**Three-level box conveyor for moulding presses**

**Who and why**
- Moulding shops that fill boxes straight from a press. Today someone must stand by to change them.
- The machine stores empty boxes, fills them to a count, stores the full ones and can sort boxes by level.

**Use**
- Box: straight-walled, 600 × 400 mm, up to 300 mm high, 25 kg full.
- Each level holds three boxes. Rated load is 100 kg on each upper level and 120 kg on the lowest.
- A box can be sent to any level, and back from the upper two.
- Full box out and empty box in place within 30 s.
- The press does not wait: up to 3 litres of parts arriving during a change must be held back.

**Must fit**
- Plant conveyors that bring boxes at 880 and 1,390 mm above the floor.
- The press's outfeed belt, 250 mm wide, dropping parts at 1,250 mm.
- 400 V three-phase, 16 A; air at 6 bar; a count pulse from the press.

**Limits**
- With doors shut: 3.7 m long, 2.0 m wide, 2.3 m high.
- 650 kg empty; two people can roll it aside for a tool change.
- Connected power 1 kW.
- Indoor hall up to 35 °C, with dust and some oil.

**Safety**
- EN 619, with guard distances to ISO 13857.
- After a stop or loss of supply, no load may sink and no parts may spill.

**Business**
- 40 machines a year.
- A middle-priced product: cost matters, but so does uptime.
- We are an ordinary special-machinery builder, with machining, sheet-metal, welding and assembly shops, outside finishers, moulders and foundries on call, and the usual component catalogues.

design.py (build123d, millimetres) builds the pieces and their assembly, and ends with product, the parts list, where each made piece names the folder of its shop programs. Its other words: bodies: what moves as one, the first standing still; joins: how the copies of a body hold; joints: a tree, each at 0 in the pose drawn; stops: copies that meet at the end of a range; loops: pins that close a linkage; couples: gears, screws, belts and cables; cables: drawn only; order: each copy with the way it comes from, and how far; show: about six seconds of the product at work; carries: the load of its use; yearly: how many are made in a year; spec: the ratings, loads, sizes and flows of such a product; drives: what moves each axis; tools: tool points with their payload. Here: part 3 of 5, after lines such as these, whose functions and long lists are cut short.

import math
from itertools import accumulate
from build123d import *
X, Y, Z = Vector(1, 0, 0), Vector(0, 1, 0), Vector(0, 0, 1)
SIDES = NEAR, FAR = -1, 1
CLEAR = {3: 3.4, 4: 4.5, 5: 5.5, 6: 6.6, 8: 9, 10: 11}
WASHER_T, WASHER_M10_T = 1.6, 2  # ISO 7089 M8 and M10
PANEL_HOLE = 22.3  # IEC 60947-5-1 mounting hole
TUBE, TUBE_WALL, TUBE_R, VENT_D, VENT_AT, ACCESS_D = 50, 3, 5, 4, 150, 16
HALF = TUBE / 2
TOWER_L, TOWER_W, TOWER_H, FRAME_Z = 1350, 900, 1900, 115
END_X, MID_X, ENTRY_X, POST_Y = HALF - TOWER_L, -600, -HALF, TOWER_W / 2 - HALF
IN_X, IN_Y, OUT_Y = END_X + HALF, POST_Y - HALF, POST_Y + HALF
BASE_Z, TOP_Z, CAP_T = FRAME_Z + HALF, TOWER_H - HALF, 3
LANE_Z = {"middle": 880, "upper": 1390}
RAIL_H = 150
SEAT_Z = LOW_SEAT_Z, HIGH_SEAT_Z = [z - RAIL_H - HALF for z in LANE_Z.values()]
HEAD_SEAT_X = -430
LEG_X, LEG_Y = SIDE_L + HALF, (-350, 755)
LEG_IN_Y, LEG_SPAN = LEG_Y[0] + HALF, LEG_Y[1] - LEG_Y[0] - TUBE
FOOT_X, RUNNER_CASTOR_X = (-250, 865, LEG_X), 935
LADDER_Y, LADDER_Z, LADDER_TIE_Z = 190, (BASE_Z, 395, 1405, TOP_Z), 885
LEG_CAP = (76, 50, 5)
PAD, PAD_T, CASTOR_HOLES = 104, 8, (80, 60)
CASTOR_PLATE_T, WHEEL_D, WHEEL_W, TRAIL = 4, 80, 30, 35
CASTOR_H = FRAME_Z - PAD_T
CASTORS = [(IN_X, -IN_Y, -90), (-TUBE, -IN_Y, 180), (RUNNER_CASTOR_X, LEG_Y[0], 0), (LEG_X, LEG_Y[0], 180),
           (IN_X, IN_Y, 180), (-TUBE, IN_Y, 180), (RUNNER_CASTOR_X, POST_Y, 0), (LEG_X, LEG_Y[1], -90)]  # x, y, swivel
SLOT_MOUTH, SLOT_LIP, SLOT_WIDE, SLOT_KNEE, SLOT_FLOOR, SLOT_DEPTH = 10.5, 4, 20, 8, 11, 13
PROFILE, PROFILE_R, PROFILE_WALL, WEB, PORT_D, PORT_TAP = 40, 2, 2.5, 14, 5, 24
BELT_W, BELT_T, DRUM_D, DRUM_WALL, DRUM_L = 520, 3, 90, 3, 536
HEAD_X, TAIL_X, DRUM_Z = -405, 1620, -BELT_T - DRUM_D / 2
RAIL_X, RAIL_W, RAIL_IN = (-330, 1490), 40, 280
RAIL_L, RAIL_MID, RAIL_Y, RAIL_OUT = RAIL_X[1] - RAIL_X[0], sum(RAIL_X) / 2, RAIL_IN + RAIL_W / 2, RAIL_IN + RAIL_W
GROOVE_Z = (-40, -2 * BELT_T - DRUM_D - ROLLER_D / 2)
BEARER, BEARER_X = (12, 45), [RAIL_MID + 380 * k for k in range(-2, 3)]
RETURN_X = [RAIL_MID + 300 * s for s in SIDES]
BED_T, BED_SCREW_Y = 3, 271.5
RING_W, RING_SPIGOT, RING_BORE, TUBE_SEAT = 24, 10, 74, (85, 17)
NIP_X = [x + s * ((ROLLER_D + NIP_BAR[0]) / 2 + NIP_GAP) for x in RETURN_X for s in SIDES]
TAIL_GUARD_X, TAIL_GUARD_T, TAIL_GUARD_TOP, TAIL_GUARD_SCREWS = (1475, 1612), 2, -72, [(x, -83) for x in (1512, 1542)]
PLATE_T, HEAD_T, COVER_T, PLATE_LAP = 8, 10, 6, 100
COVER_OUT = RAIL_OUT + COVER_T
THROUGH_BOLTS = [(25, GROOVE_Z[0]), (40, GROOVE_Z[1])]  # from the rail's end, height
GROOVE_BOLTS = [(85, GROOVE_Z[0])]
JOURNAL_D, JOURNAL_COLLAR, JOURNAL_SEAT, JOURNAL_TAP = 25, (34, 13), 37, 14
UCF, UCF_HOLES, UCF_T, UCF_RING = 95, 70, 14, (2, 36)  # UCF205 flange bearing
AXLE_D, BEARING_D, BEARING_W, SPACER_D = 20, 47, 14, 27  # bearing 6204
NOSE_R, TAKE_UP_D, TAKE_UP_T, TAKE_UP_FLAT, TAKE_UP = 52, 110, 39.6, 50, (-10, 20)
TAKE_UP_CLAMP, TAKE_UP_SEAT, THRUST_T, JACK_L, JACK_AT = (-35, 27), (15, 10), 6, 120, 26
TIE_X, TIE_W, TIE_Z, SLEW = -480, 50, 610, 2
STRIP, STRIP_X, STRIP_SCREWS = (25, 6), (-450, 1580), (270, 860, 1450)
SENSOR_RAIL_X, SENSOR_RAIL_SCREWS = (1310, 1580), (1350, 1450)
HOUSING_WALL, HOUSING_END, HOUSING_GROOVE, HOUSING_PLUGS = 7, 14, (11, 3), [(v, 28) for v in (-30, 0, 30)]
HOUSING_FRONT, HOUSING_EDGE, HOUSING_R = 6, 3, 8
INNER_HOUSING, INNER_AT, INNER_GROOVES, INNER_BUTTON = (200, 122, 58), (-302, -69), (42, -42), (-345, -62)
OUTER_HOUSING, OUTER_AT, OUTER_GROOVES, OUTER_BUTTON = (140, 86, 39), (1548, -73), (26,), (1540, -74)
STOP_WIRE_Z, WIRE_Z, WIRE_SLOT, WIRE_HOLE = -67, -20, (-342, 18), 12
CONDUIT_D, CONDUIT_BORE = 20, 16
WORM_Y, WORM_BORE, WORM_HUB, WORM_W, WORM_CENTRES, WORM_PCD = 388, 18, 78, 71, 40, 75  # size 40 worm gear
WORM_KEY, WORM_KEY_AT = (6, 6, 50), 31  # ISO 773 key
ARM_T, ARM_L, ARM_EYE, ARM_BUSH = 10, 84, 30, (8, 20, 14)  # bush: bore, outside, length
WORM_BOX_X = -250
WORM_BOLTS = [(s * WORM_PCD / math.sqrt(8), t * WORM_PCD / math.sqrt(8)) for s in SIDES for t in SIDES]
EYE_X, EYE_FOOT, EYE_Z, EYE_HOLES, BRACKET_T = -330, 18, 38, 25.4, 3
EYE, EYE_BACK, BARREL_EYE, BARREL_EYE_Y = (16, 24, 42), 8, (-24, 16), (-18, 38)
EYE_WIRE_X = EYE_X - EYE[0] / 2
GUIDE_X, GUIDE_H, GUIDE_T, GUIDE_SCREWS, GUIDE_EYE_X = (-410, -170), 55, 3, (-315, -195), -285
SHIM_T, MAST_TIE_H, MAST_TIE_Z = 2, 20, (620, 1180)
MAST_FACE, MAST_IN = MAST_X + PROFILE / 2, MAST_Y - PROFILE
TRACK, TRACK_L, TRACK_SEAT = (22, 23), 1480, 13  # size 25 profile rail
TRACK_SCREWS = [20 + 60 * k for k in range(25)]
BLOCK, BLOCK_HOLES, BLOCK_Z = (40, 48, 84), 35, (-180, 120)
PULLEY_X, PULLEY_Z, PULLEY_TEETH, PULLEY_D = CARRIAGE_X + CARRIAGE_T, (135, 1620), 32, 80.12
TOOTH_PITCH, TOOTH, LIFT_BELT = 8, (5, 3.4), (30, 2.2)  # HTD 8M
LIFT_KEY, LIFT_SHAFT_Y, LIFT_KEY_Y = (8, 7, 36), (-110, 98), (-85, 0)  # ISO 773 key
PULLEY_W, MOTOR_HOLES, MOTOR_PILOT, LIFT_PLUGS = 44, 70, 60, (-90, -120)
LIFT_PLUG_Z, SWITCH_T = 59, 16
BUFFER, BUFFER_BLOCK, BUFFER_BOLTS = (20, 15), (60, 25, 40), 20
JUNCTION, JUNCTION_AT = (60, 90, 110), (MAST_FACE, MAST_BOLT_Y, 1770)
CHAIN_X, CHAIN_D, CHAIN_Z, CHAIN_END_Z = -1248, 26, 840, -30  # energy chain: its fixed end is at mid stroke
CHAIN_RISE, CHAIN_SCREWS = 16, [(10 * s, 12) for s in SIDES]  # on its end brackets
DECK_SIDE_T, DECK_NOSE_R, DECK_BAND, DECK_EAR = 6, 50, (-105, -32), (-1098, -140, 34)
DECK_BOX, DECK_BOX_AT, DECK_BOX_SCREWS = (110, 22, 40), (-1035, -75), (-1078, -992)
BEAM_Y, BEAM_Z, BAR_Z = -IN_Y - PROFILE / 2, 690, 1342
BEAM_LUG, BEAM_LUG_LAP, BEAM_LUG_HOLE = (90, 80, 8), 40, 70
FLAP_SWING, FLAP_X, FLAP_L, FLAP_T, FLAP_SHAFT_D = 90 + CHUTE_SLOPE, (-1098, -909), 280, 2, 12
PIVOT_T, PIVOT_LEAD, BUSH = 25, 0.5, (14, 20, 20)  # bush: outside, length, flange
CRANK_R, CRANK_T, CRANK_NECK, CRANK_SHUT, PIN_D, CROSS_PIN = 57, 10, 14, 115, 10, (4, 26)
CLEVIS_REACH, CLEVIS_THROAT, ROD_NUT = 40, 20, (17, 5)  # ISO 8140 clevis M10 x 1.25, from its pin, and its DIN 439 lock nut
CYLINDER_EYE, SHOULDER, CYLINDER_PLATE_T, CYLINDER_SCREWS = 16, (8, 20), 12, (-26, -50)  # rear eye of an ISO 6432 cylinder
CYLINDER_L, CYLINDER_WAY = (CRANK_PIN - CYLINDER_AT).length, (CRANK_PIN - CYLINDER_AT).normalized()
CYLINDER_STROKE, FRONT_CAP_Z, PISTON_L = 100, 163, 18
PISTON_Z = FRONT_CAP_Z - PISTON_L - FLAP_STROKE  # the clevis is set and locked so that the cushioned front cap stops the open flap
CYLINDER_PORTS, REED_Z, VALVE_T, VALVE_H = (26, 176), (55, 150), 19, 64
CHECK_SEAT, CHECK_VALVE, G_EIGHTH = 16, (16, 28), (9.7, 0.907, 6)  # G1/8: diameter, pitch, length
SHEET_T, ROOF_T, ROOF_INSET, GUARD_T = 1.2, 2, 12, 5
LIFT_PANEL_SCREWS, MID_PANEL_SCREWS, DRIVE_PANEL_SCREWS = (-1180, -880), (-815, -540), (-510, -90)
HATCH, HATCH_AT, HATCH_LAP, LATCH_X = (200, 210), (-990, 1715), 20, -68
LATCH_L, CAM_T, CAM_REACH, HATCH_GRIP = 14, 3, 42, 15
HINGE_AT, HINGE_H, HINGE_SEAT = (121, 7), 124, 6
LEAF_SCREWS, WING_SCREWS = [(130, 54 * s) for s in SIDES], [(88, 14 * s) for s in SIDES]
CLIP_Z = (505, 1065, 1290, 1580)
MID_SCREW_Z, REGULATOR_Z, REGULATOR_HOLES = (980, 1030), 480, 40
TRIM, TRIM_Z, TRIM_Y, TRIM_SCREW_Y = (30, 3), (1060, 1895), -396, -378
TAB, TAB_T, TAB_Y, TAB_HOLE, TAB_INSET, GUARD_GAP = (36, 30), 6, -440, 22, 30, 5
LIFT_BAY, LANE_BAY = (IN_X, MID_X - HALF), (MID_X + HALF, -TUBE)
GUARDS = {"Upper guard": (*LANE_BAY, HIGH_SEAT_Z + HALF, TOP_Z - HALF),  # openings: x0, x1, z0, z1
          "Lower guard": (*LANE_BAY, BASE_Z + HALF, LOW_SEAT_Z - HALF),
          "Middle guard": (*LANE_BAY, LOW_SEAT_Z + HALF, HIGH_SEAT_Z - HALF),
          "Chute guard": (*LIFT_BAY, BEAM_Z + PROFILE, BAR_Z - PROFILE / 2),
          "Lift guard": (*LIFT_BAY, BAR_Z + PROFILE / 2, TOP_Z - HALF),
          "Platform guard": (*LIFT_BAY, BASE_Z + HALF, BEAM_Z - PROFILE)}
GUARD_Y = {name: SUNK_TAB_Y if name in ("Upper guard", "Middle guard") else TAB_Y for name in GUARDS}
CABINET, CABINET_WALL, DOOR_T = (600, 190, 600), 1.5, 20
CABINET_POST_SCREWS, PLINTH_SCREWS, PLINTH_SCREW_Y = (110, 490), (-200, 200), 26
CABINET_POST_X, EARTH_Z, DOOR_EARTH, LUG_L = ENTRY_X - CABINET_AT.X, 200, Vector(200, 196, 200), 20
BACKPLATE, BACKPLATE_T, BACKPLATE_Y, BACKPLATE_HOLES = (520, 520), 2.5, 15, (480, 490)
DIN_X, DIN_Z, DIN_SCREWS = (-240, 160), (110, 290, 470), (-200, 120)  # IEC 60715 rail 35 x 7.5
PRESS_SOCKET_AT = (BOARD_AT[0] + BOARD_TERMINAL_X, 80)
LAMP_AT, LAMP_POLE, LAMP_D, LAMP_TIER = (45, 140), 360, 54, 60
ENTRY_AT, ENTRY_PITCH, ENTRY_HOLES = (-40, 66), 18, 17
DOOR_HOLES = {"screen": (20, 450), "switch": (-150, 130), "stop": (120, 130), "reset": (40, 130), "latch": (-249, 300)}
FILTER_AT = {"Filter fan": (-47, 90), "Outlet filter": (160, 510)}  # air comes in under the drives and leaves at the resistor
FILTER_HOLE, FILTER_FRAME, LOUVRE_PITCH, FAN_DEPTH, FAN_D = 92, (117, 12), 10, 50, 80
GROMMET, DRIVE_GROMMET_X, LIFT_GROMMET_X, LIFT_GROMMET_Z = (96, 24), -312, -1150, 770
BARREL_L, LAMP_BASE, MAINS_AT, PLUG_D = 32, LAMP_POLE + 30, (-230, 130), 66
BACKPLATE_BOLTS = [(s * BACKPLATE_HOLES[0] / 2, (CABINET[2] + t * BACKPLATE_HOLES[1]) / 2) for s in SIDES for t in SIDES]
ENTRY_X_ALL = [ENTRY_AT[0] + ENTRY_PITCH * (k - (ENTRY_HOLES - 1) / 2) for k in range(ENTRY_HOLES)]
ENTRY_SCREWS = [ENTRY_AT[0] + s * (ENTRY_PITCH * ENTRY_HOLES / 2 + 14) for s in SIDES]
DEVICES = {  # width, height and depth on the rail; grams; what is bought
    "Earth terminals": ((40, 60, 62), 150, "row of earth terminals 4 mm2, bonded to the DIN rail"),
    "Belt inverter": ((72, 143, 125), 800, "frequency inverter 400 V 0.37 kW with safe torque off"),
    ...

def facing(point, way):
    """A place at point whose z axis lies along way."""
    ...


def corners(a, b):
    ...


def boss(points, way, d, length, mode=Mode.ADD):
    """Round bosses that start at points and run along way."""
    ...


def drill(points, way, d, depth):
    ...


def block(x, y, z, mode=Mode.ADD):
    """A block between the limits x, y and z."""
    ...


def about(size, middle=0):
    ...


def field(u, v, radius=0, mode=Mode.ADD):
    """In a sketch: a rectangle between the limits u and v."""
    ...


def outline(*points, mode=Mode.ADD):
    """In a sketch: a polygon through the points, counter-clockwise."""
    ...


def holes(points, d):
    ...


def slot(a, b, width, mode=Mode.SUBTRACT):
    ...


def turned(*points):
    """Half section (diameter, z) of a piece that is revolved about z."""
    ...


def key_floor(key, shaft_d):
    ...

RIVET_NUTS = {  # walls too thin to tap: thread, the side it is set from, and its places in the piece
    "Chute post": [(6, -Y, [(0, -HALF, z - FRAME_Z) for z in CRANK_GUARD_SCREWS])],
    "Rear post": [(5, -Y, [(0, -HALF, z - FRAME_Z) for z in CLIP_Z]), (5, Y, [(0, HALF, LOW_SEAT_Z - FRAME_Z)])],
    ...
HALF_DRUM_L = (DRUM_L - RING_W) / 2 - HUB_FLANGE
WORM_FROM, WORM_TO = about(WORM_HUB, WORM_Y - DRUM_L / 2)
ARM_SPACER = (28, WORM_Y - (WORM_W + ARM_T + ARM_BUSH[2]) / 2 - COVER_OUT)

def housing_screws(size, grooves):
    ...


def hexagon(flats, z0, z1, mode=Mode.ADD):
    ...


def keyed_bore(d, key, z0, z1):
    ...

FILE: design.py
def toothed_pulley():
    with BuildSketch() as teeth:
        Circle(PULLEY_D / 2)
        with PolarLocations(PULLEY_D / 2 - TOOTH[1] + TOOTH[0] / 2, PULLEY_TEETH):
            Circle(TOOTH[0] / 2, mode=Mode.SUBTRACT)
    extrude(teeth.sketch, amount=17, both=True)
    boss([(0, 0, 17), (0, 0, -19)], Z, 87, 2)
    Cylinder(25, PULLEY_W)


def make_drive_pulley():
    with BuildPart() as pulley:
        toothed_pulley()
        keyed_bore(JOURNAL_D, LIFT_KEY, *about(PULLEY_W))
    return pulley.part


def make_idler_pulley():
    with BuildPart() as pulley:
        toothed_pulley()
        Cylinder(AXLE_D / 2 + 0.05, PULLEY_W, mode=Mode.SUBTRACT)
    return pulley.part


def make_idler_spindle():
    reach = MAST_IN - PLATE_T
    with BuildPart() as spindle:
        Cylinder(AXLE_D / 2, 2 * reach)
        for s in SIDES:
            boss([(0, 0, s * reach)], Z * -s, 26, reach - PULLEY_W / 2 - 0.1)
            drill([(0, 0, s * reach)], Z * -s, 8, 20)
    return spindle.part


def make_shaft_collar(bore, outside, width, m=6):
    with BuildPart() as collar:
        boss([(0, 0, 0)], Z, outside, width)
        drill([(0, 0, 0)], Z, bore, width)
        drill([(0, 0, width / 2)], X, m, outside / 2)
    return collar.part


def make_shim():
    with BuildPart() as shim:
        with BuildSketch(Plane.YZ):
            RectangleRounded(PROFILE, PROFILE, 3)
            slot((0, 0), (0, -PROFILE), CLEAR[6])
        extrude(amount=SHIM_T)
    return shim.part


def make_torque_bush():  # a rubber sleeve between two steel ones, drawn as one body
    bore, outside, length = ARM_BUSH
    half = [(bore + 0.1, length / 2), (bore + 5, length / 2), (bore + 5, ARM_T / 2 - 1), (outside - 2, ARM_T / 2 - 1), (outside - 2, ARM_T / 2),
            (outside - 1, ARM_T / 2), (outside + 0.05, ARM_T / 2 - 1)]
    with BuildPart() as bush:
        revolve(turned(*[(d, -z) for d, z in half], *half[::-1]), Axis.Z)
    return bush.part


def make_flange_bearing():
    with BuildPart() as housing:
        with BuildSketch():
            RectangleRounded(UCF, UCF, 12)
            holes(corners(UCF_HOLES, UCF_HOLES), 12)
        extrude(amount=UCF_T)
        boss([(0, 0, 0)], Z, 68, 27)
        drill([(0, 0, 0)], Z, JOURNAL_COLLAR[0] + 0.1, 27)
        drill([(0, 0, 0)], Z, 52, 7)
    return housing.part


def make_bearing_insert():
    with BuildPart() as ring:
        boss([(0, 0, UCF_RING[0])], Z, JOURNAL_COLLAR[0], UCF_RING[1] - UCF_RING[0])
        drill([(0, 0, 0)], Z, JOURNAL_D, UCF_RING[1])
        drill([(0, 0, UCF_RING[1] - 4.5)], X, 6, 20)
    return ring.part


def make_worm_motor():
    """Size 40 worm gear with a frame 63 motor; the hollow shaft lies along y."""
    with BuildPart() as unit:
        with BuildSketch(Plane.XZ):
            field(about(100), (-71.5, 50), 10)
        extrude(amount=WORM_W / 2, both=True)
        for x, d, length in ((50, 60, 12), (62, 90, 10), (72, 104, 140), (212, 116, 55)):
            boss([(x, 0, -WORM_CENTRES)], X, d, length)
        with BuildSketch(Plane.YZ.offset(85)):
            with Locations((0, -WORM_CENTRES)):
                with PolarLocations(54, 16):
                    Rectangle(8, 3)
        extrude(amount=120)
        block((WORM_BOX_X - HEAD_X, WORM_BOX_X - HEAD_X + 55), about(72), (0, 42))
        drill([(0, -WORM_W / 2, 0)], Y, 30.1, WORM_W)
        drill([(u, -WORM_W / 2, v) for u, v in WORM_BOLTS], Y, 6, 12)
    return unit.part


def make_worm_output():
    with BuildPart() as sleeve:
        Cylinder(15, WORM_HUB)
        keyed_bore(WORM_BORE, WORM_KEY, *about(WORM_HUB))
    return sleeve.part


def make_lift_motor():
    """In-line planetary gear, motor, brake and encoder; the flange lies at y = 0."""
    with BuildPart() as unit:
        for y, side, length in ((0, 90, 20), (75, 90, 80), (155, 104, 45)):
            with BuildSketch(Plane.XZ.offset(y)):
                RectangleRounded(side, side, 8)
            extrude(amount=length)
        boss([(0, 0, 0)], -Y, 86, 75)
        boss([(0, 0, 0)], Y, MOTOR_PILOT, 4)
        boss([(0, y, 0) for y in LIFT_PLUGS], Z, 20, LIFT_PLUG_Z)
        drill([(0, 4, 0)], -Y, 40.1, 64)
        drill([(0, -53.9, 0)], -Y, 70.2, 6.2)
        drill([(u, 0, v) for u, v in corners(MOTOR_HOLES, MOTOR_HOLES)], -Y, 8, 16)
    return unit.part


def make_lift_output():
    with BuildPart() as sleeve:
        boss([(0, 0, 4)], -Z, 40, 64)
        boss([(0, 0, -54)], -Z, 70, 6)  # planet carrier
        keyed_bore(JOURNAL_D, LIFT_KEY, -53, 4)
    return sleeve.part


def track_section(play):
    with BuildSketch() as section:
        field((-play, TRACK[0] + play), about(TRACK[1] + 2 * play))
        for s in SIDES:
            field((9 + play, 15 - play), (s * (8.5 + play), s * 15), mode=Mode.SUBTRACT)
    return section.sketch


def make_guide_rail():
    with BuildPart() as rail:
        extrude(track_section(0), amount=TRACK_L)
        drill([(0, 0, z) for z in TRACK_SCREWS], X, 7, TRACK[0])
        drill([(TRACK_SEAT, 0, z) for z in TRACK_SCREWS], X, 11, TRACK[0])
    return rail.part


def make_guide_block():
    with BuildPart() as runner:
        block((5.5, BLOCK[0]), about(BLOCK[1]), about(58))
        block((6, BLOCK[0] - 2), about(BLOCK[1] - 2), about(BLOCK[2]))  # end caps and wipers
        extrude(track_section(0.04), amount=BLOCK[2], both=True, mode=Mode.SUBTRACT)
        drill([(BLOCK[0], y, z) for y, z in corners(BLOCK_HOLES, BLOCK_HOLES)], -X, 6, 8)
    return runner.part


def make_buffer():
    with BuildPart() as buffer:
        boss([(0, 0, 0)], Z, *BUFFER)
        boss([(0, 0, 0)], -Z, 6, 12)
    return buffer.part


def make_level_switch():
    with BuildPart() as switch:
        block((-18, 22), (0, SWITCH_T), about(18))
        drill([(0, 0, 0)], Y, CLEAR[6], SWITCH_T)
        drill([(0, 9, 0)], Y, 11, SWITCH_T)
    return switch.part


def make_junction_box():
    with BuildPart() as box:
        with BuildSketch(Plane.YZ):
            RectangleRounded(*JUNCTION[1:], 8)
        extrude(amount=JUNCTION[0])
        block((0, 5), about(24), about(JUNCTION[2] + 44))
        drill([(0, 0, z) for z in about(JUNCTION[2] + 24)], X, CLEAR[6], 5)
    return box.part


def make_chain_bracket():
    with BuildPart() as bracket:
        block(about(CHAIN_D + 10), (0, 3), (0, 22))
        block(about(CHAIN_D + 10), (0, 2 * CHAIN_RISE), (-16, 0))
        block(about(CHAIN_D + 2), about(CHAIN_D + 1, CHAIN_RISE), (-16, 0), Mode.SUBTRACT)
        drill([(u, 0, v) for u, v in CHAIN_SCREWS], Y, CLEAR[5], 3)
    return bracket.part


def make_deck_box():
    with BuildPart() as box:
        with BuildSketch(Plane.XZ):
            RectangleRounded(DECK_BOX[0], DECK_BOX[2], 4)
        extrude(amount=-DECK_BOX[1])
        for start, d in ((0, CLEAR[5]), (6, 11)):
            drill([(x - DECK_BOX_AT[0], start, 0) for x in DECK_BOX_SCREWS], Y, d, DECK_BOX[1])
    return box.part


def make_photocell():
    with BuildPart() as eye:
        block((-EYE[0], 0), (-EYE_BACK, EYE[1] - EYE_BACK), about(EYE[2]))
        boss([(-EYE[0] / 2, EYE[1] - EYE_BACK, z) for z in about(14)], Y, 10, 1)
        drill([(0, 0, z) for z in about(EYE_HOLES)], -X, CLEAR[3], EYE[0])
    return eye.part


def make_barrel_photocell():
    with BuildPart() as eye:
        block((-32, 10), about(20), (0, 4))
        boss([(BARREL_EYE[0], -10, BARREL_EYE[1])], Y, 32, 20)
        boss([(BARREL_EYE[0], BARREL_EYE_Y[0], BARREL_EYE[1])], Y, 18, BARREL_EYE_Y[1] - BARREL_EYE_Y[0])
        drill([(0, 0, 0)], Z, CLEAR[6], 4)
    return eye.part


def make_box_sensor():
    with BuildPart() as eye:
        boss([(0, 0, -DECK_SIDE_T)], Z, 12, DECK_SIDE_T + 12)
        hexagon(17, 0, 4)
    return eye.part


def make_reflector():
    with BuildPart() as reflector:
        with BuildSketch(Plane.XZ):
            RectangleRounded(44, 22, 3)
        extrude(amount=4)
    return reflector.part


def make_stop_body():
    with BuildPart() as body:
        revolve(turned((0, -BARREL_L), (22, -BARREL_L), (22, 0), (38, 0), (38, 3), (29, 5), (29, 30), (12.1, 30), (12.1, 10), (0, 10)), Axis.Z)
    return body.part


def make_stop_button():
    with BuildPart() as button:
        revolve(turned((0, 14), (12, 14), (12, 34), (34, 34), (34, 44), (26, 48), (14, 48), (12, 44), (0, 44)), Axis.Z)
    return button.part


def make_reset_button():
    with BuildPart() as button:
        revolve(turned((0, -BARREL_L), (22, -BARREL_L), (22, 0), (29, 0), (29, 10), (0, 10)), Axis.Z)
    return button.part


def make_press_socket():
    with BuildPart() as socket:
        revolve(turned((0, -BARREL_L), (22, -BARREL_L), (22, 0), (29, 0), (29, 3), (24, 3), (24, 14), (18, 14), (18, 2), (0, 2)), Axis.Z)
        block((7, 10), about(2), (2, 14))  # keys the plug
    return socket.part

def make_flap_bush():
    with BuildPart() as bush:
        revolve(turned((FLAP_SHAFT_D + 0.12, 1 - BUSH[1]), (FLAP_SHAFT_D + 1.2, -BUSH[1]), (BUSH[0] + 0.05, -BUSH[1]), (BUSH[0] + 0.05, 0), (BUSH[2], 0), (BUSH[2], 1), (FLAP_SHAFT_D + 0.12, 1)), Axis.Z)
    return bush.part


def make_air_cylinder():
    rear = FRONT_CAP_Z - PISTON_L - CYLINDER_STROKE
    bore = [(10.1, 200), (10.1, FRONT_CAP_Z), (25, FRONT_CAP_Z), (25, rear), (0, rear)]
    with BuildPart() as barrel:
        block(about(CYLINDER_EYE), about(22), (-11, 14))
        revolve(turned((0, 14), (30, 14), (30, 38), (27, 38), (27, 164), (30, 164), (30, 188), (22, 188), (22, 200), *bore), Axis.Z)
        boss([(0, -14, CYLINDER_PORTS[0])], -Y, 11, 12)
        boss([(0, -CHECK_SEAT, CYLINDER_PORTS[1])], Y, CHECK_VALVE[0], 4)
        drill([(0, -CHECK_SEAT, CYLINDER_PORTS[1])], Y, G_EIGHTH[0], G_EIGHTH[2] + 2)
        for z in REED_Z:
            block(about(7), (13, 19), about(24, z))  # reed switches
        drill([(-CYLINDER_EYE / 2, 0, 0)], X, SHOULDER[0] + 0.03, CYLINDER_EYE)
    return barrel.part


def make_piston_rod():
    heel = CYLINDER_L - CLEVIS_REACH
    with BuildPart() as rod:
        boss([(0, 0, PISTON_Z)], Z, 24.9, PISTON_L)
        boss([(0, 0, PISTON_Z)], Z, 10, heel - PISTON_Z)
        hexagon(ROD_NUT[0], heel - ROD_NUT[1], heel)
        block(about(20), about(20), (heel, CYLINDER_L + 12))
        block(about(CRANK_T + 0.4), about(20), (CYLINDER_L - CLEVIS_THROAT, CYLINDER_L + 12), Mode.SUBTRACT)
        drill([(-10, 0, CYLINDER_L)], X, PIN_D, 20)
    return rod.part


def make_check_valve():
    with BuildPart() as valve:
        boss([(0, 0, 0)], -Z, G_EIGHTH[0], G_EIGHTH[2])
        boss([(0, 0, 0)], Z, *CHECK_VALVE)
        hexagon(13, CHECK_VALVE[1], CHECK_VALVE[1] + 3)
    return valve.part


def make_clevis_pin():
    with BuildPart() as pin:
        revolve(turned((0, -24), (9.92, -24), (9.92, -21.15), (8, -21.15), (8, -20.1), (9.92, -20.1), (9.92, 0), (14, 0), (14, 2), (0, 2)), Axis.Z)
    return pin.part


def make_e_clip():
    with BuildPart() as clip:
        with BuildSketch():
            Circle(8)
            Circle(4, mode=Mode.SUBTRACT)
            field((0, 8), about(7), mode=Mode.SUBTRACT)
        extrude(amount=1)
    return clip.part


def make_air_valve():
    with BuildPart() as valve:
        block((-35, 75), (0, VALVE_T), about(VALVE_H))
        drill([(0, 0, z) for z in about(PROFILE)], Y, CLEAR[6], VALVE_T)
    return valve.part


def make_air_regulator():
    with BuildPart() as unit:
        block(about(30), (0, 3), about(60))
        block((-25, 65), (3, 55), about(26))
        boss([(22, 32, -85)], Z, 32, 140)
        drill([(0, 0, z) for z in about(REGULATOR_HOLES)], Y, CLEAR[5], 3)
        drill([(65, 32, 0)], -X, 13.2, 12)  # G1/4 air inlet
    return unit.part


def make_grommet():
    with BuildPart() as grommet:
        for y, more, t in ((-1.5, 6, 1.5), (0, 0, SHEET_T), (SHEET_T, 6, 1.5)):
            with BuildSketch(Plane.XZ.offset(-y)):
                SlotOverall(GROMMET[0] + more, GROMMET[1] + more)
                SlotOverall(GROMMET[0] - 4, GROMMET[1] - 4, mode=Mode.SUBTRACT)
            extrude(amount=-t)
    return grommet.part


def make_cable_bush():
    with BuildPart() as bush:
        revolve(turned((6, -THRUST_T - 3), (11, -THRUST_T - 3), (13.2, -THRUST_T), (WIRE_HOLE, -THRUST_T), (WIRE_HOLE, 0), (15, 0), (15, 1), (6, 1)), Axis.Z)
    return bush.part


def make_conduit_bush():
    d, length = CONDUIT_BORE + 0.05, HEAD_T + 12
    with BuildPart() as bush:
        revolve(turned((d - 2.5, -length), (d - 1, -length), (d, 1 - length), (d, 0), (CONDUIT_D, 0), (CONDUIT_D, 2), (d, 2), (d - 2.5, 0)), Axis.Z)
    return bush.part


def make_blanking_plug():
    d, wall = WIRE_HOLE, HOUSING_END
    with BuildPart() as plug:
        revolve(turned((7, -1), (7, -wall - 3), (d - 1, -wall - 3), (d + 1.2, -wall), (d, -wall), (d, 0), (17, 0), (16, 1.5), (0, 1.5), (0, -1)), Axis.Z)
    return plug.part


def make_hinge_leaf():  # it holds the switch
    with BuildPart() as leaf:
        block((HINGE_AT[0] + 1, HINGE_AT[0] + 18), (0, 12), about(HINGE_H))
        boss([(*HINGE_AT, -45)], Z, 11.4, 90)
        block((HINGE_AT[0] - 6, HINGE_AT[0] + 6), (0, 13), about(50), Mode.SUBTRACT)
        boss([(*HINGE_AT, -25)], Z, 5, 50)
        for start, d in ((0, CLEAR[5]), (HINGE_SEAT, 10.5)):
            drill([(u, start, v) for u, v in LEAF_SCREWS], Y, d, 12)
    return leaf.part


def make_hinge_wing():
    with BuildPart() as wing:
        block((WING_SCREWS[0][0] - 10, HINGE_AT[0]), (SHEET_T, SHEET_T + HINGE_SEAT), about(49.8))
        boss([(*HINGE_AT, -24.9)], Z, 11.4, 49.8)
        drill([(*HINGE_AT, -25)], Z, 5.1, 50)
        drill([(u, SHEET_T, v) for u, v in WING_SCREWS], Y, CLEAR[5], HINGE_SEAT)
    return wing.part


def make_harness_clamp():
    with BuildPart() as clamp:
        block(about(36), (-48, 0), about(12))
        block(about(32), (-46, -2), about(12), Mode.SUBTRACT)
    return clamp.part


def make_panel_clip():
    with BuildPart() as clip:
        block((-12, 20), (-9, 0), about(40))
        block((20, 45), (-9, -SHEET_T), about(40))
        drill([(0, 0, 0)], -Y, CLEAR[5], 9)
    return clip.part


def make_latch_housing():
    with BuildPart() as housing:
        revolve(turned((14.1, 0.1 - LATCH_L), (22, 0.1 - LATCH_L), (22, 0), (29, 0), (27, 5), (18.1, 5), (18.1, 0), (14.1, 0)), Axis.Z)
    return housing.part


def make_latch_spindle():
    with BuildPart() as spindle:
        revolve(turned((0, -LATCH_L), (14, -LATCH_L), (14, 0), (18, 0), (18, 5), (0, 5)), Axis.Z)
        block(about(8), about(8), (0.2 - LATCH_L - CAM_T, -LATCH_L))
        block(about(8), about(8), (1, 5), Mode.SUBTRACT)
        drill([(0, 0, -LATCH_L - CAM_T)], Z, 6, 13)
    return spindle.part


def make_latch_cam(grip):
    with BuildPart() as cam:
        block((-22, 10), about(20), (-LATCH_L - CAM_T, -LATCH_L))
        block((-22, CAM_T - 22), about(20), (-max(grip, LATCH_L) - CAM_T, -min(grip, LATCH_L)))
        block((-CAM_REACH, -22), about(20), (-grip - CAM_T, -grip))
        block(about(8.1), about(8.1), (-LATCH_L - CAM_T, -LATCH_L), Mode.SUBTRACT)
    return cam.part


def make_earth_lug():
    with BuildPart() as lug:
        boss([(0, 0, 0)], Z, 12, 1)
        block((0, LUG_L), about(5), (0, 1))
        block((LUG_L / 2, LUG_L), about(5), (0, 5))
        drill([(0, 0, 0)], Z, 6.4, 1)
    return lug.part


def make_cabinet():
    w, deep, high = CABINET
    with BuildPart() as case:
        block(about(w), (0, deep), (0, high))
        block(about(w - 2 * CABINET_WALL), (CABINET_WALL, deep - CABINET_WALL), (CABINET_WALL, high - CABINET_WALL), Mode.SUBTRACT)
        block(about(w - 30), (deep - CABINET_WALL, deep), (15, high - 15), Mode.SUBTRACT)
        boss([(u, CABINET_WALL, v) for u, v in BACKPLATE_BOLTS], Y, 14, BACKPLATE_Y - CABINET_WALL)
        boss([(u, 0, v) for u, v in BACKPLATE_BOLTS], -Y, 12, 1)
        drill([(u, BACKPLATE_Y, v) for u, v in BACKPLATE_BOLTS], -Y, 6, 12)
        drill([(CABINET_POST_X, 0, z) for z in (*CABINET_POST_SCREWS, EARTH_Z)], Y, CLEAR[6], CABINET_WALL)
        drill([(x, PLINTH_SCREW_Y, 0) for x in PLINTH_SCREWS], Z, CLEAR[6], CABINET_WALL)
        drill([(*LAMP_AT, high)], -Z, PANEL_HOLE, CABINET_WALL)
        block(about(ENTRY_PITCH * ENTRY_HOLES + 4, ENTRY_AT[0]), about(22, ENTRY_AT[1]), (0, CABINET_WALL), Mode.SUBTRACT)
        drill([(x, ENTRY_AT[1], 0) for x in ENTRY_SCREWS], Z, CLEAR[5], CABINET_WALL)
        drill([(*MAINS_AT, 0)], Z, 16.3, CABINET_WALL)
        drill([(*PRESS_SOCKET_AT, 0)], Z, PANEL_HOLE, CABINET_WALL)
        boss([(w / 2 + 5, deep, z) for z in (60, 480)], Z, 10, 30)
        boss([(w / 2 + 5, deep, z) for z in (60, 480)], Z, 5, 60)
        for z in (60, 480):
            block((w / 2, w / 2 + 5), (deep - 10, deep - 1), (z, z + 30))
    return case.part


def make_cabinet_door():
    w, deep, high = CABINET
    with BuildPart() as door:
        block(about(w), (deep, deep + DOOR_T), (0, high))
        block(about(w - 2 * CABINET_WALL), (deep, deep + DOOR_T - CABINET_WALL), (CABINET_WALL, high - CABINET_WALL), Mode.SUBTRACT)
        drill([(x, deep, z) for x, z in DOOR_HOLES.values()], Y, PANEL_HOLE, DOOR_T)
        for x, z in FILTER_AT.values():
            block(about(FILTER_HOLE, x), (deep, deep + DOOR_T), about(FILTER_HOLE, z), Mode.SUBTRACT)
        boss([(w / 2 + 5, deep, z) for z in (90, 510)], Z, 10, 30)
        for z in (90, 510):
            block((w / 2, w / 2 + 5), (deep + 1, deep + 10), (z, z + 30))
        drill([(w / 2 + 5, deep, 0)], Z, 5.1, high)
        boss([DOOR_EARTH], Y, 12, deep + DOOR_T - DOOR_EARTH.Y)
        drill([DOOR_EARTH], Y, 6, 11)
    return door.part


def filter_grille(depth):
    """A louvred frame on z = 0 whose duct snaps into the door; its mat and gasket are left off"""
    (side, proud), duct = FILTER_FRAME, FILTER_HOLE - 0.5
    block(about(side), about(side), (0, proud))
    block(about(duct), about(duct), (-depth, 0))
    with BuildSketch(Plane.XZ) as barbs:
        outline((-duct / 2, -8), (duct / 2, -8), (duct / 2 + 0.8, -CABINET_WALL - 0.2), (-duct / 2 - 0.8, -CABINET_WALL - 0.2))
    extrude(barbs.sketch, amount=10, both=True)
    block(about(duct - 4), about(duct - 4), (-proud, proud - 3), Mode.SUBTRACT)
    with GridLocations(0, LOUVRE_PITCH, 1, 8):
        Box(duct - 8, 7, 2 * proud, mode=Mode.SUBTRACT)


def make_outlet_filter():
    with BuildPart() as outlet:
        filter_grille(FILTER_FRAME[1])
    return outlet.part


def make_filter_fan():  # its impeller is drawn as a hub on two struts
    with BuildPart() as fan:
        filter_grille(FAN_DEPTH)
        drill([(0, 0, 0)], -Z, FAN_D, FAN_DEPTH)
        block(about(6), about(FAN_D + 2), (-FAN_DEPTH, 4 - FAN_DEPTH))
        boss([(0, 0, -FAN_DEPTH)], Z, 32, FAN_DEPTH / 2)
    return fan.part


def make_cable_entry():
    with BuildPart() as entry:
        block(about(ENTRY_SCREWS[1] - ENTRY_SCREWS[0] + 20, ENTRY_AT[0]), about(36), (-12, 0))
        drill([(x, 0, 0) for x in ENTRY_X_ALL], -Z, 10, 12)
        drill([(x, 0, 0) for x in ENTRY_SCREWS], -Z, 5, 12)
    return entry.part


def make_mains_gland():
    with BuildPart() as gland:
        revolve(turned((10, -8), (16, -8), (16, 0), (15.2, 0), (15.2, 5.5), (21.2, 5.5), (21.2, 19), (15.2, 25), (10, 25)), Axis.Z)
        hexagon(19, 0, 3.5)
        drill([(0, 0, -8)], Z, 10, 33)
    return gland.part


def make_mains_plug():  # IEC 60309 plug
    with BuildPart() as plug:
        revolve(turned((0, 0), (30, 0), (34, 25), (PLUG_D, 50), (PLUG_D, 100), (56, 100), (56, 137), (50, 137), (50, 102), (0, 102)), Axis.Z)
        boss([X.rotate(Axis.Z, 72 * k) * 13.25 + Z * 102 for k in range(5)], Z, 5, 34)
    return plug.part


def make_din_rail():
    with BuildPart() as rail:
        block(DIN_X, (0, 7.5), about(27))
        block(DIN_X, (6.5, 7.5), about(35))
        block(DIN_X, (1, 7.5), about(25), Mode.SUBTRACT)
        drill([(x, 0, 0) for x in DIN_SCREWS], Y, CLEAR[5], 1)
    return rail.part


def make_din_device(name):
    wide, high, deep = DEVICES[name][0]
    with BuildPart() as device:
        block((0, wide), (4, 7.5 + deep), about(high))
        for s in SIDES:
            block((0, wide), (deep - 8, deep + 8), (s * (high / 2 - 16), s * high), Mode.SUBTRACT)  # terminal shoulders
        block((0, wide), (6.5, 7.5), about(35), Mode.SUBTRACT)
        block((0, wide), (4, 6.5), about(33.8), Mode.SUBTRACT)
    return device.part


def door_front(wide, high, deep):
    block(about(wide), about(high), (0, deep))
    boss([(0, 0, 0)], -Z, 22, 14)


def make_touch_screen():
    with BuildPart() as screen:
        door_front(128, 102, 14)
        block(about(96), about(55), (13, 14), Mode.SUBTRACT)
    return screen.part


def make_switch_handle():
    with BuildPart() as handle:
        door_front(64, 64, 8)
        block(about(14), about(52), (8, 32))
    return handle.part


def make_door_module(wide, high, deep):
    with BuildPart() as module:
        block(about(wide), about(high), (0, deep))
        drill([(0, 0, 0)], Z, 22, 15)
    return module.part


def make_lamp_pole():
    with BuildPart() as pole:
        revolve(turned((14, -12), (22, -12), (22, 0), (44, 0), (44, 6), (22, 12), (22, LAMP_POLE), (LAMP_D, LAMP_POLE + 4), (LAMP_D, LAMP_BASE), (0, LAMP_BASE), (0, LAMP_POLE), (14, LAMP_POLE)), Axis.Z)
    return pole.part


def make_lamp_tier(height):
    with BuildPart() as tier:
        boss([(0, 0, 0)], Z, LAMP_D, height)
        chamfer(tier.edges().filter_by(GeomType.CIRCLE), 1)
    return tier.part


# ---------------------------------------------------------------- places, joints and order of assembly

PLACES, BODIES, JOINS, JOINTS, COUPLES, DRIVES, STOPS = {}, {"frame": []}, [], [], [], [], []


class Stage:
    """A sub-assembly: where it stands, what it moves with, and the steps that build it."""

    def __init__(self, name, at=Location(), body="frame", steps=None):
        self.name, self.at, self.body, self.steps = name, at, body, [] if steps is None else steps

    def point(self, p):
        return list((self.at * Pos(Vector(p))).position)

    def way(self, v):
        return [round(c, 6) for c in Vector(self.point(v)) - self.at.position]

    def aside(self, name, at=Location(), body=None):
        return Stage(f"{self.name} {name}", self.at * at, body or self.body)

    def within(self, at=Location(), body=None):
        return Stage(self.name, self.at * at, body or self.body, self.steps)

    def book(self, piece, place, body=None):
        PLACES.setdefault(piece, []).append(self.at * place)
        BODIES.setdefault(body or self.body, []).append(name := f"{piece}-{len(PLACES[piece])}")
        return name

    def step(self, names, way, travel=60):
        self.steps.append({"put": list(names), **({"from": self.way(way), "travel": travel} if self.steps else {})})
        return names

    def put(self, piece, place, way=Z, travel=60, body=None, **joins):
        name = self.step([self.book(piece, place, body)], way, travel)[0]
        JOINS.extend([name, other, kind] for kind, others in joins.items() for other in others)
        return name

    def put_all(self, piece, places, way, travel=60, body=None):
        return self.step([self.book(piece, place, body) for place in places], way, travel)

    def screw(self, piece, points, out, body=None):
        """Screws or nuts that bear at points and come from the way out."""
        length = piece.rpartition("x")[2]
        return self.put_all(piece, [facing(p, out) for p in points], out, 15 + (int(length) if length.isdigit() else 10), body)

    def screw_in_tube(self, piece, points, out):
        """Screws that go in by access holes, on the long arm of a hex key; points lie on the tube's bolted face."""
        self.put_all(piece, [facing(Vector(p) + out * TUBE_WALL, out) for p in points], out, TUBE + 30)

    def rivet_nuts(self, piece, number=None):
        """Sets the rivet nuts of a copy of the piece, the last one unless a number is given."""
        number = number or len(PLACES[piece])
        host = Stage(self.name, PLACES[piece][number - 1], self.body, self.steps)
        for m, out, points in RIVET_NUTS[piece]:
            # Each is upset behind the wall; its bulge and its thin head are left off
            JOINS.extend([nut, f"{piece}-{number}", "crimp"] for nut in host.put_all(f"Rivet nut M{m}", [facing(p, -out) for p in points], out, 25))

    def slot_nuts(self, points, out, along, travel):
        return self.put_all("Slot nut", [Plane(p, x_dir=along, z_dir=out).location for p in points], along, travel)

    def lace(self, piece):
        """A belt that is threaded round its drums, open, and then closed at its splice."""
        name = self.book(piece, Pos())
        self.steps.append({"put": [name], "in_place": "threaded"})
        return name

    def mount(self, other, way=Z, travel=60):
        """Fits a sub-assembly that was built aside."""
        how = {"from": self.way(way), "travel": travel} if self.steps else {}
        self.steps += [{"group": other.name, "steps": other.steps}, {"put": ["@" + other.name], **how}]

    def by_way_of(self, *moves, **more):
        """The last step comes in by several straight moves, given from its place outward."""
        self.steps[-1] = {"put": self.steps[-1]["put"], "path": [self.way(move) for move in moves], **more}

    def joint(self, name, at, axis, kind="hinge", on=None, **more):
        JOINTS.append({"name": name, "type": kind, "on": on or self.body, "moves": name, "at": self.point(at), "axis": self.way(axis), **more})
        return name


def weld_frame(s):
    def post(piece, x, y, z=FRAME_Z, way=Z, weld=()):
        return s.put(piece, Pos(x, y, z), way, weld=weld)

    def rail(piece, x, y, z, *ends, way=Z):
        return s.put(piece, Pos(x, y, z), way, weld=ends)

    end = {NEAR: post("Chute post", END_X, -POST_Y)}
    ladder = [rail("Mast rail", END_X, 0, BASE_Z, end[NEAR])]
    end[FAR] = post("Rear post", END_X, POST_Y, way=Y, weld=ladder)
    entry, base, top, mid, short = {}, {}, {}, {}, {}
    for side, names in ((NEAR, ("Side rail", "Entry post", "Near mid post", "Short rail", "Near top rail")),
                        (FAR, ("Panel rail", "Cabinet post", "Far mid post", "Tray rail", "Panel rail"))):
        y, out = side * POST_Y, Y * side
        base[side] = rail(names[0], IN_X, y, BASE_Z, end[side], way=out)
        entry[side] = post(names[1], ENTRY_X, y, way=out, weld=[base[side]])
        mid[side] = post(names[2], MID_X, y, BASE_Z + HALF, out, [base[side]])
        short[side] = [rail(names[3], MID_X + HALF, y, z, mid[side], entry[side], way=out) for z in SEAT_Z]
        top[side] = rail(names[4], IN_X, y, TOP_Z, end[side], mid[side], entry[side])
    ladder += [rail("Mast rail", END_X, 0, z, *end.values(), way=-X) for z in LADDER_Z[1:]]
    for side in SIDES:
        post("Ladder foot", END_X, side * LADDER_Y, LADDER_Z[0] + HALF, -X, ladder[:2])
    stiles = [post("Ladder stile", END_X, side * LADDER_Y, LADDER_Z[1] + HALF, -X, ladder[1:3]) for side in SIDES]
    rail("Ladder tie", END_X, HALF - LADDER_Y, LADDER_TIE_Z, *stiles, way=-X)
    sill = rail("Cross rail", ENTRY_X, 0, BASE_Z, *entry.values(), way=X)
    rail("Cross rail", ENTRY_X, 0, TOP_Z, *entry.values())
    rail("Roller seat", FOOT_X[0], 0, BASE_Z, *base.values())
    seats = [rail("Lane seat", ENTRY_X, 0, z, *entry.values(), way=X) for z in SEAT_Z]
    for k, z in enumerate(SEAT_Z):
        rail("Cross rail", HEAD_SEAT_X, 0, z, short[NEAR][k], short[FAR][k])
    runners = [rail("Side rail", 0, LEG_Y[0], BASE_Z, sill, way=X), rail("Side rail", 0, POST_Y, BASE_Z, entry[FAR], way=X)]
    rail("Base tie", FOOT_X[1], LEG_IN_Y, BASE_Z, *runners)
    beams = [rail("Side rail", 0, HALF - RAIL_OUT, LOW_SEAT_Z, seats[0], way=X), rail("Cabinet rail", 0, POST_Y, LOW_SEAT_Z, entry[FAR], way=X)]
    ties = [rail("Leg base rail", LEG_X, LEG_IN_Y, BASE_Z, runners[1], way=X), rail("Leg mid rail", LEG_X, LEG_IN_Y, LOW_SEAT_Z, *beams, way=X)]
    legs = [post("Leg", LEG_X, y, way=X, weld=ties + more) for y, more in zip(LEG_Y, (runners[:1], []))]
    head = rail("Leg top rail", LEG_X, LEG_IN_Y, HIGH_SEAT_Z, *legs)
    for side, y in zip(SIDES, LEG_Y):
        s.put("Leg cap", Pos(LEG_X, y + side * (HALF + LEG_CAP[2] / 2), HIGH_SEAT_Z) * Rot(90, 0, 0), Y * side, weld=[head])
    carriers = [[end[NEAR], base[NEAR], ladder[0]], [entry[NEAR], base[NEAR], sill], runners[:1], legs[:1],
                [end[FAR], base[FAR], ladder[0]], [entry[FAR], base[FAR], sill], runners[1:], legs[1:]]
    for (x, y, _), tubes in zip(CASTORS, carriers):
        s.put("Castor pad", Pos(x, y, CASTOR_H), -Z, weld=tubes)
    for x, turn, carrier in ((IN_X - BEAM_LUG_LAP, 0, end[NEAR]), (LIFT_BAY[1] + BEAM_LUG_LAP, 180, mid[NEAR])):
        s.put("Beam lug", Pos(x, -IN_Y, BEAM_Z) * Rot(0, turn, 0), Y, weld=[carrier])
    for name, (x0, x1, z0, z1) in GUARDS.items():
        posts = (end[NEAR], mid[NEAR]) if (x0, x1) == LIFT_BAY else (mid[NEAR], entry[NEAR])
        for x, turn, carrier in zip((x0, x1), (0, 180), posts):
            for z in (z0 + TAB_INSET, z1 - TAB_INSET):
                s.put("Guard tab", Pos(x, GUARD_Y[name], z) * Rot(0, turn, 0), -Y, weld=[carrier])


def fit_rivet_nuts(s):
    for piece in [name for name in RIVET_NUTS if name in PLACES]:
        for number in range(len(PLACES[piece])):
            s.rivet_nuts(piece, number + 1)


def fit_latch(s, name, place, wall, cam):
    """A quarter-turn latch, worked by a square key; a spring inside it keeps the setting."""
    latch = s.within(place)
    latch.joint(name, (0, 0, 0), Z, range=[0, 90])
    JOINTS[-1]["holds_by"] = latch.step([latch.book("Latch housing", Pos()), latch.book("Latch spindle", Pos(), name)], Z)
    latch.screw("Ring nut", [(0, 0, -wall)], -Z)
    latch.put(cam, Pos(), -Z, body=name)
    latch.screw("Button screw M6x10", [(0, 0, -LATCH_L - CAM_T)], -Z, name)


def fit_castors(s):
    for name, x, side in (("Chute post-1", END_X, NEAR), ("Rear post-1", END_X, FAR), ("Entry post-1", ENTRY_X, NEAR), ("Cabinet post-1", ENTRY_X, FAR)):
        s.put("Post cap", Pos(x, side * POST_Y, TOWER_H - CAP_T), press=[name])  # its ribs, which give, are drawn as a plain plug
    for k, (x, y, swivel) in enumerate(CASTORS, 1):
        fork = s.within(Pos(x, y, CASTOR_H) * Rot(0, 0, swivel), s.joint(f"swivel {k}", (x, y, CASTOR_H - 13), Z))
        axle = (TRAIL, 0, WHEEL_D / 2 - CASTOR_H)
        s.step([s.book("Castor plate", Pos(x, y, CASTOR_H)), fork.book("Castor fork", Pos()), fork.book("Castor wheel", facing(axle, Y), fork.joint(f"wheel {k}", axle, Y))], -Z)
        s.screw("Cap screw M8x12", [(x + u, y + v, CASTOR_H - CASTOR_PLATE_T) for u, v in corners(*CASTOR_HOLES)], -Z)


def fit_chain_bracket(s):
    s.put("Chain bracket", Pos(), Y)
    s.screw("Button screw M5x12", [(u, 3, v) for u, v in CHAIN_SCREWS], Y)


def fit_inner_panels(s):
    panel = s.aside("lift panel", Pos(0, IN_Y, 0))
    panel.put("Lift panel", Pos())
    panel.rivet_nuts("Lift panel")
    opening = panel.within(Pos(HATCH_AT[0], 0, HATCH_AT[1]))
    hatch = opening.within(body=opening.joint("hatch", (*HINGE_AT, 0), -Z, range=[0, 90], after={"hatch latch": 90}))
    hatch.put("Hatch", Pos(), Y)
    hatch.rivet_nuts("Hatch")
    opening.step([opening.book("Hinge leaf", Pos()), hatch.book("Hinge wing", Pos())], Y)
    opening.screw("Button screw M5x16", [(u, HINGE_SEAT, v) for u, v in LEAF_SCREWS], Y)
    hatch.screw("Button screw M5x16", [(u, SHEET_T + HINGE_SEAT, v) for u, v in WING_SCREWS], Y)
    fit_latch(hatch, "hatch latch", facing((LATCH_X, SHEET_T, 0), Y), SHEET_T, "Hatch cam")
    panel.put("Grommet", Pos(LIFT_GROMMET_X, -SHEET_T, LIFT_GROMMET_Z), Y)
    fit_chain_bracket(panel.within(Pos(CHAIN_X, -SHEET_T, CHAIN_Z) * Rot(0, 0, 180)))
    s.mount(panel, -Y)
    s.put("Mid panel", Pos(0, IN_Y, 0), -Y)
    screws = [(x, z) for x in LIFT_PANEL_SCREWS + MID_PANEL_SCREWS for z in (BASE_Z, TOP_Z)] + [(MID_X, MID_SCREW_Z[0])]
    s.screw("Button screw M5x12", [(x, IN_Y - SHEET_T, z) for x, z in screws], -Y)
    s.put_all("Panel clip", [Pos(END_X, IN_Y, z) for z in CLIP_Z], -Y)
    s.screw("Button screw M5x20", [(END_X, IN_Y - 9, z) for z in CLIP_Z], -Y)
    s.put("Corner trim", Pos(IN_X, TRIM_Y, TRIM_Z[0]), X)
    s.screw("Button screw M5x12", [(IN_X + TRIM[1], TRIM_SCREW_Y, z) for z in LADDER_Z[2:]], X)


def fit_flange_bearing(s, place, body):
    """A UCF205 unit on its plate; the set screw locks the insert on the shaft."""
    unit = s.within(place)
    unit.step([unit.book("Flange bearing", Pos()), unit.book("Bearing insert", Pos(), body)], Z, 200)
    for piece, z in (("Washer M10", UCF_T), ("Cap screw M10x25", UCF_T + WASHER_M10_T)):
        unit.screw(piece, [(u, v, z) for u, v in corners(UCF_HOLES, UCF_HOLES)], Z)
    unit.screw("Set screw M6x5", [(JOURNAL_D / 2 + 5, 0, UCF_RING[1] - 4.5)], X, body)


def fit_roller(s, name, x, z):
    place = facing((x, 0, z), Y)
    return s.step([s.book("Roller axle", place), s.book("Roller", place, s.joint(name, (x, 0, z), Y))], -Y)[1]


def drum_shell(drum, body):
    """Two tubes on the guide ring. A draw bar holds a drum's faces together while it is welded; the seams are dressed flush."""
    ring = drum.put("Guide ring", Pos(), body=body)
    return [drum.put("Drum tube", Pos(0, 0, side * (RING_W + HALF_DRUM_L) / 2), Z * side, body=body, weld=[ring]) for side in SIDES]


def tail_drum(s, name, x):
    """A welded drum on two bearings about a fixed axle."""
    drum = s.aside("tail drum", facing((x, 0, DRUM_Z), Y))
    s.joint(name, (x, 0, DRUM_Z), Y)
    shells = drum_shell(drum, name)
    ends = [drum.within(facing(Z * side * DRUM_L / 2, Z * side)) for side in SIDES]
    hubs = [end.put("Tail hub", Pos(), body=name, weld=[shell]) for end, shell in zip(ends, shells)]
    for end, hub in zip(ends, hubs):
        rings = end.step([end.book("Bearing outer ring", Pos(0, 0, -BEARING_W), name), end.book("Bearing inner ring", Pos(0, 0, -BEARING_W))], Z)
        JOINS.append([rings[0], hub, "press"])
    drum.put("Tail axle", Pos(), Z, 600)
    for end in ends:
        end.put("Drum spacer", Pos())
    return drum, shells[0]


def fit_stop_button(s, place, wall):
    panel = s.within(place)
    name = panel.joint(f"stop button {len(PLACES.get('Stop button', [])) + 1}", (0, 0, 16), -Z, "slide", range=[0, 4])
    JOINTS[-1]["holds_by"] = panel.step([panel.book("Stop body", Pos()), panel.book("Stop button", Pos(), name)], Z)
    panel.screw("Ring nut", [(0, 0, -wall)], -Z)


def fit_photocell(s, place, screw, turn):
    eye = s.aside(f"photocell {len(PLACES.get('Photocell', [])) + 1}", place)
    eye.put("Eye bracket", Pos())
    eye.put("Photocell", Pos(0, 0, EYE_Z) * Rot(turn, 0, 0), -X)
    eye.screw("Cap screw M3x20", [(-EYE[0], 0, z) for z in about(EYE_HOLES, EYE_Z)], -X)
    s.mount(eye)
    s.within(place).screw(screw, [(EYE_FOOT, 0, BRACKET_T)], Z)


def lane_side(lane, side):
    """A side rail with its slot nuts, thrust plate, head plate and tail plate."""
    s, out, y = lane.aside("near side" if side == NEAR else "far side"), Y * side, side * RAIL_Y
    s.put("Lane rail", Pos(RAIL_MID, side * RAIL_IN, 0) * Rot(0, 0, 90 - 90 * side))
    on_top = (EYE_X + EYE_FOOT, *STRIP_SCREWS) if side == NEAR else GUIDE_SCREWS + SENSOR_RAIL_SCREWS * (lane.name == "middle")
    s.slot_nuts([(x, y, 0) for x in on_top], Z, X, RAIL_L + 20)
    s.slot_nuts([(x, y, -RAIL_H) for x in (ENTRY_X, LEG_X)], -Z, X, RAIL_L)
    s.put("Thrust plate", Pos(RAIL_X[1], y, 0), X)
    if side == NEAR:
        s.put("Cable bush", facing((RAIL_X[1] + THRUST_T, y, STOP_WIRE_Z), X), X)
    s.screw("Cap screw M6x20", [(RAIL_X[1] + THRUST_T, y, GROOVE_Z[1])], X)
    for piece, x, t in (("Head plate", HEAD_X, HEAD_T), ("Tail plate", TAIL_X, PLATE_T)):
        s.put(piece, Pos(x, side * (RAIL_IN - t / 2), 0), -out)
    s.screw("Cap screw M6x35", [(end - k * x, side * (RAIL_OUT - SLOT_DEPTH), z) for end, k in zip(RAIL_X, SIDES) for x, z in GROOVE_BOLTS], out)
    return s

def belt_lane(machine, level):
    s, drive = Stage(level, Pos(0, 0, LANE_Z[level])), f"{level} belt"
    s.joint(drive, (HEAD_X, 0, DRUM_Z), Y)
    s.mount(lane_side(s, FAR))
    s.put_all("Bed bearer", [Pos(x, 0, 0) for x in BEARER_X], -Y)
    s.screw("Cap screw M6x40", [(x, RAIL_OUT - SLOT_DEPTH, GROOVE_Z[0]) for x in BEARER_X], Y)
    s.put_all("Slider bed", [Pos(0, 0, -BELT_T - BED_T / 2) * Rot(turn, 0, 0) for turn in (0, 180)], Z)
    s.screw("Button screw M5x12", [(x, side * BED_SCREW_Y, -BELT_T) for x in BEARER_X for side in SIDES], Z)
    conduit = s.put("Conduit", facing((WIRE_SLOT[0], 0, WIRE_Z), Y), -Y)
    s.put("Conduit bush", facing((WIRE_SLOT[0], RAIL_IN, WIRE_Z), Y), Y, press=[conduit])
    drum = s.aside("drive drum", facing((HEAD_X, 0, DRUM_Z), Y), drive)
    for side, journal, shell in zip(SIDES, ("Idle journal", "Drive journal"), drum_shell(drum, drive)):
        end = drum.aside(journal.lower(), facing(Z * side * DRUM_L / 2, Z * side))
        hub = end.put("Drive hub", Pos())
        end.put(journal, Pos(), weld=[hub])
        drum.mount(end, Z * side)
        JOINS.append([hub, shell, "weld"])
    s.mount(drum, -Y, 200)
    tail, tail_shell = tail_drum(s, f"{level} tail", TAIL_X)
    s.mount(tail, -Y)
    belt = s.lace("Lane belt")
    COUPLES.append({"follows": f"{level} tail", "drive": drive, "between": [tail_shell, shell], "belt": belt})
    for k, x in enumerate(RETURN_X, 1):
        roller = fit_roller(s, f"{level} return {k}", x, GROOVE_Z[1])
        # The belt is not crossed: the roller runs on its outer face and so turns the other way
        COUPLES.append({"follows": f"{level} return {k}", "drive": drive, "between": [roller, shell], "belt": belt, "crossed": True})
    s.put_all("Nip bar", [Pos(x, 0, 0) for x in NIP_X], -Y)
    s.screw("Cap screw M6x40", [(x, RAIL_OUT - SLOT_DEPTH, GROOVE_Z[1]) for x in NIP_X], Y)
    s.mount(lane_side(s, NEAR), -Y)
    s.screw("Cap screw M6x40", [(x, SLOT_DEPTH - RAIL_OUT, z) for row, z in zip((BEARER_X, NIP_X), GROOVE_Z) for x in row], -Y)
    s.put("Conduit bush", facing((WIRE_SLOT[0], -RAIL_IN, WIRE_Z), -Y), -Y, press=[conduit])
    tray = s.aside("tail guard")
    tray.put("Tail guard", Pos())
    tray.rivet_nuts("Tail guard")
    s.mount(tray, -Z, 100)
    for side in SIDES:
        out = Y * side
        fit_flange_bearing(s, facing((HEAD_X, side * RAIL_IN, DRUM_Z), out) * Rot(0, 0, 180), drive)
        s.screw("Button screw M5x20", [(x, side * RAIL_IN, z) for x, z in TAIL_GUARD_SCREWS], out)
        s.put("Take-up cap", facing((TAIL_X, side * RAIL_IN, DRUM_Z), out), out)
        s.screw("Cap screw M8x25", [(TAIL_X, side * (RAIL_IN + TAKE_UP_SEAT[1]), DRUM_Z)], out)
        s.put("Jack screw", facing((RAIL_X[1] + THRUST_T + JACK_L, side * (RAIL_IN + JACK_AT), DRUM_Z), X), X, JACK_L + TAKE_UP_D)
        for piece, x in (("Head cover", HEAD_X), ("Tail cover", TAIL_X)):
            s.put(piece, Pos(x, side * (RAIL_OUT + COVER_T / 2), 0), out, 120)
        if side == NEAR:
            s.put("Cable bush", facing((OUTER_BUTTON[0], -COVER_OUT, STOP_WIRE_Z), out), out)
        s.screw("Button screw M6x55", [(end - k * x, side * COVER_OUT, z) for end, k in zip(RAIL_X, SIDES) for x, z in THROUGH_BOLTS], out)
        s.screw("Button screw M8x20", [(TAIL_X + TAKE_UP_CLAMP[0], side * COVER_OUT, DRUM_Z + TAKE_UP_CLAMP[1])], out)
    s.put("Edge strip", Pos(0, -RAIL_Y, 0))
    s.put("Cable bush", Pos(EYE_WIRE_X, -RAIL_Y, STRIP[1]))
    s.screw("Sunk screw M6x16", [(x, -RAIL_Y, STRIP[1]) for x in STRIP_SCREWS], Z)
    fit_photocell(s, Pos(EYE_X, -RAIL_Y, STRIP[1]), "Button screw M6x20", 0)
    s.put("Box guide", Pos(GUIDE_X[0], RAIL_Y, 0))
    s.rivet_nuts("Box guide")
    s.screw("Button screw M6x12", [(x, RAIL_Y, GUIDE_T) for x in GUIDE_SCREWS], Z)
    fit_photocell(s, Pos(GUIDE_EYE_X, RAIL_Y, GUIDE_H), "Button screw M6x16", 180)
    if level == "middle":
        s.put("Sensor rail", Pos(SENSOR_RAIL_X[0], RAIL_Y, 0))
        s.screw("Sunk screw M6x16", [(SENSOR_RAIL_SCREWS[1], RAIL_Y, STRIP[1])], Z)
        s.put("Barrel photocell", Pos(SENSOR_RAIL_SCREWS[0], RAIL_Y, STRIP[1]))
        s.screw("Button screw M6x20", [(SENSOR_RAIL_SCREWS[0], RAIL_Y, STRIP[1] + 4)], Z)

    machine.mount(s)  # slewed a little, so that the long journal passes the tower's post
    machine.by_way_of(Y * 8 + Z * 10, X.rotate(Axis.Z, SLEW) * 1900, turn={"at": [LEG_X, -RAIL_OUT, 0], "axis": list(Z), "angle": SLEW})
    s = Stage(level, s.at, steps=machine.steps)
    s.screw_in_tube("Flange screw M6x12", [(x, side * RAIL_Y, -RAIL_H) for x in (ENTRY_X, LEG_X) for side in SIDES], -Z)
    s.put("Drum key", facing((HEAD_X + key_floor(WORM_KEY, WORM_BORE), DRUM_L / 2 + WORM_FROM + WORM_KEY_AT, DRUM_Z), Y), X, 20, drive)
    gear = s.aside("gear motor", Pos(HEAD_X, WORM_Y, DRUM_Z))
    motor = gear.step([gear.book("Belt motor", Pos()), gear.book("Belt motor output", facing((0, 0, 0), Y), drive)], Z)
    arm = gear.put("Torque arm", Pos(0, -WORM_W / 2, 0), -Y)
    gear.put("Torque bush", facing((0, -(WORM_W + ARM_T) / 2, -ARM_L), Y), -Y, press=[arm])  # it lets the gear follow the journal's run-out
    gear.screw("Button screw M6x20", [(u, -WORM_W / 2 - ARM_T, v) for u, v in WORM_BOLTS], -Y)
    s.mount(gear, Y, 150)
    s.put("Torque spacer", facing((HEAD_X, COVER_OUT, DRUM_Z - ARM_L), Y), -X)
    s.screw("Cap screw M8x35", [(HEAD_X, COVER_OUT + ARM_SPACER[1] + ARM_BUSH[2], DRUM_Z - ARM_L)], Y)
    s.screw("Washer screw M6x12", [(HEAD_X, WORM_Y + WORM_HUB / 2, DRUM_Z)], Y, drive)
    DRIVES.append({"joint": drive, "by": motor, "rated": 36, "peak": 54, "speed": 140})  # 0.18 kW, 1400 rpm, 60:1
    for piece, size, grooves, at, button, plugs, screw in (
            ("Inner housing", INNER_HOUSING, INNER_GROOVES, INNER_AT, INNER_BUTTON, HOUSING_PLUGS, "Cap screw M5x60"),
            ("Outer housing", OUTER_HOUSING, OUTER_GROOVES, OUTER_AT, OUTER_BUTTON, (), "Button screw M5x40")):
        place = facing((at[0], -COVER_OUT, at[1]), -Y)
        box = s.aside(piece.lower(), place)
        box.put(piece, Pos())
        for plug in plugs:
            box.put("Blanking plug", facing((size[0] / 2, *plug), X), X)
        fit_stop_button(box, Pos(button[0] - at[0], button[1] - at[1], size[2]), HOUSING_FRONT)
        s.mount(box, -Y, 20)
        s.within(place).screw(screw, [(u, v, size[2] - HOUSING_GROOVE[1]) for u, v in housing_screws(size, grooves)], Z)
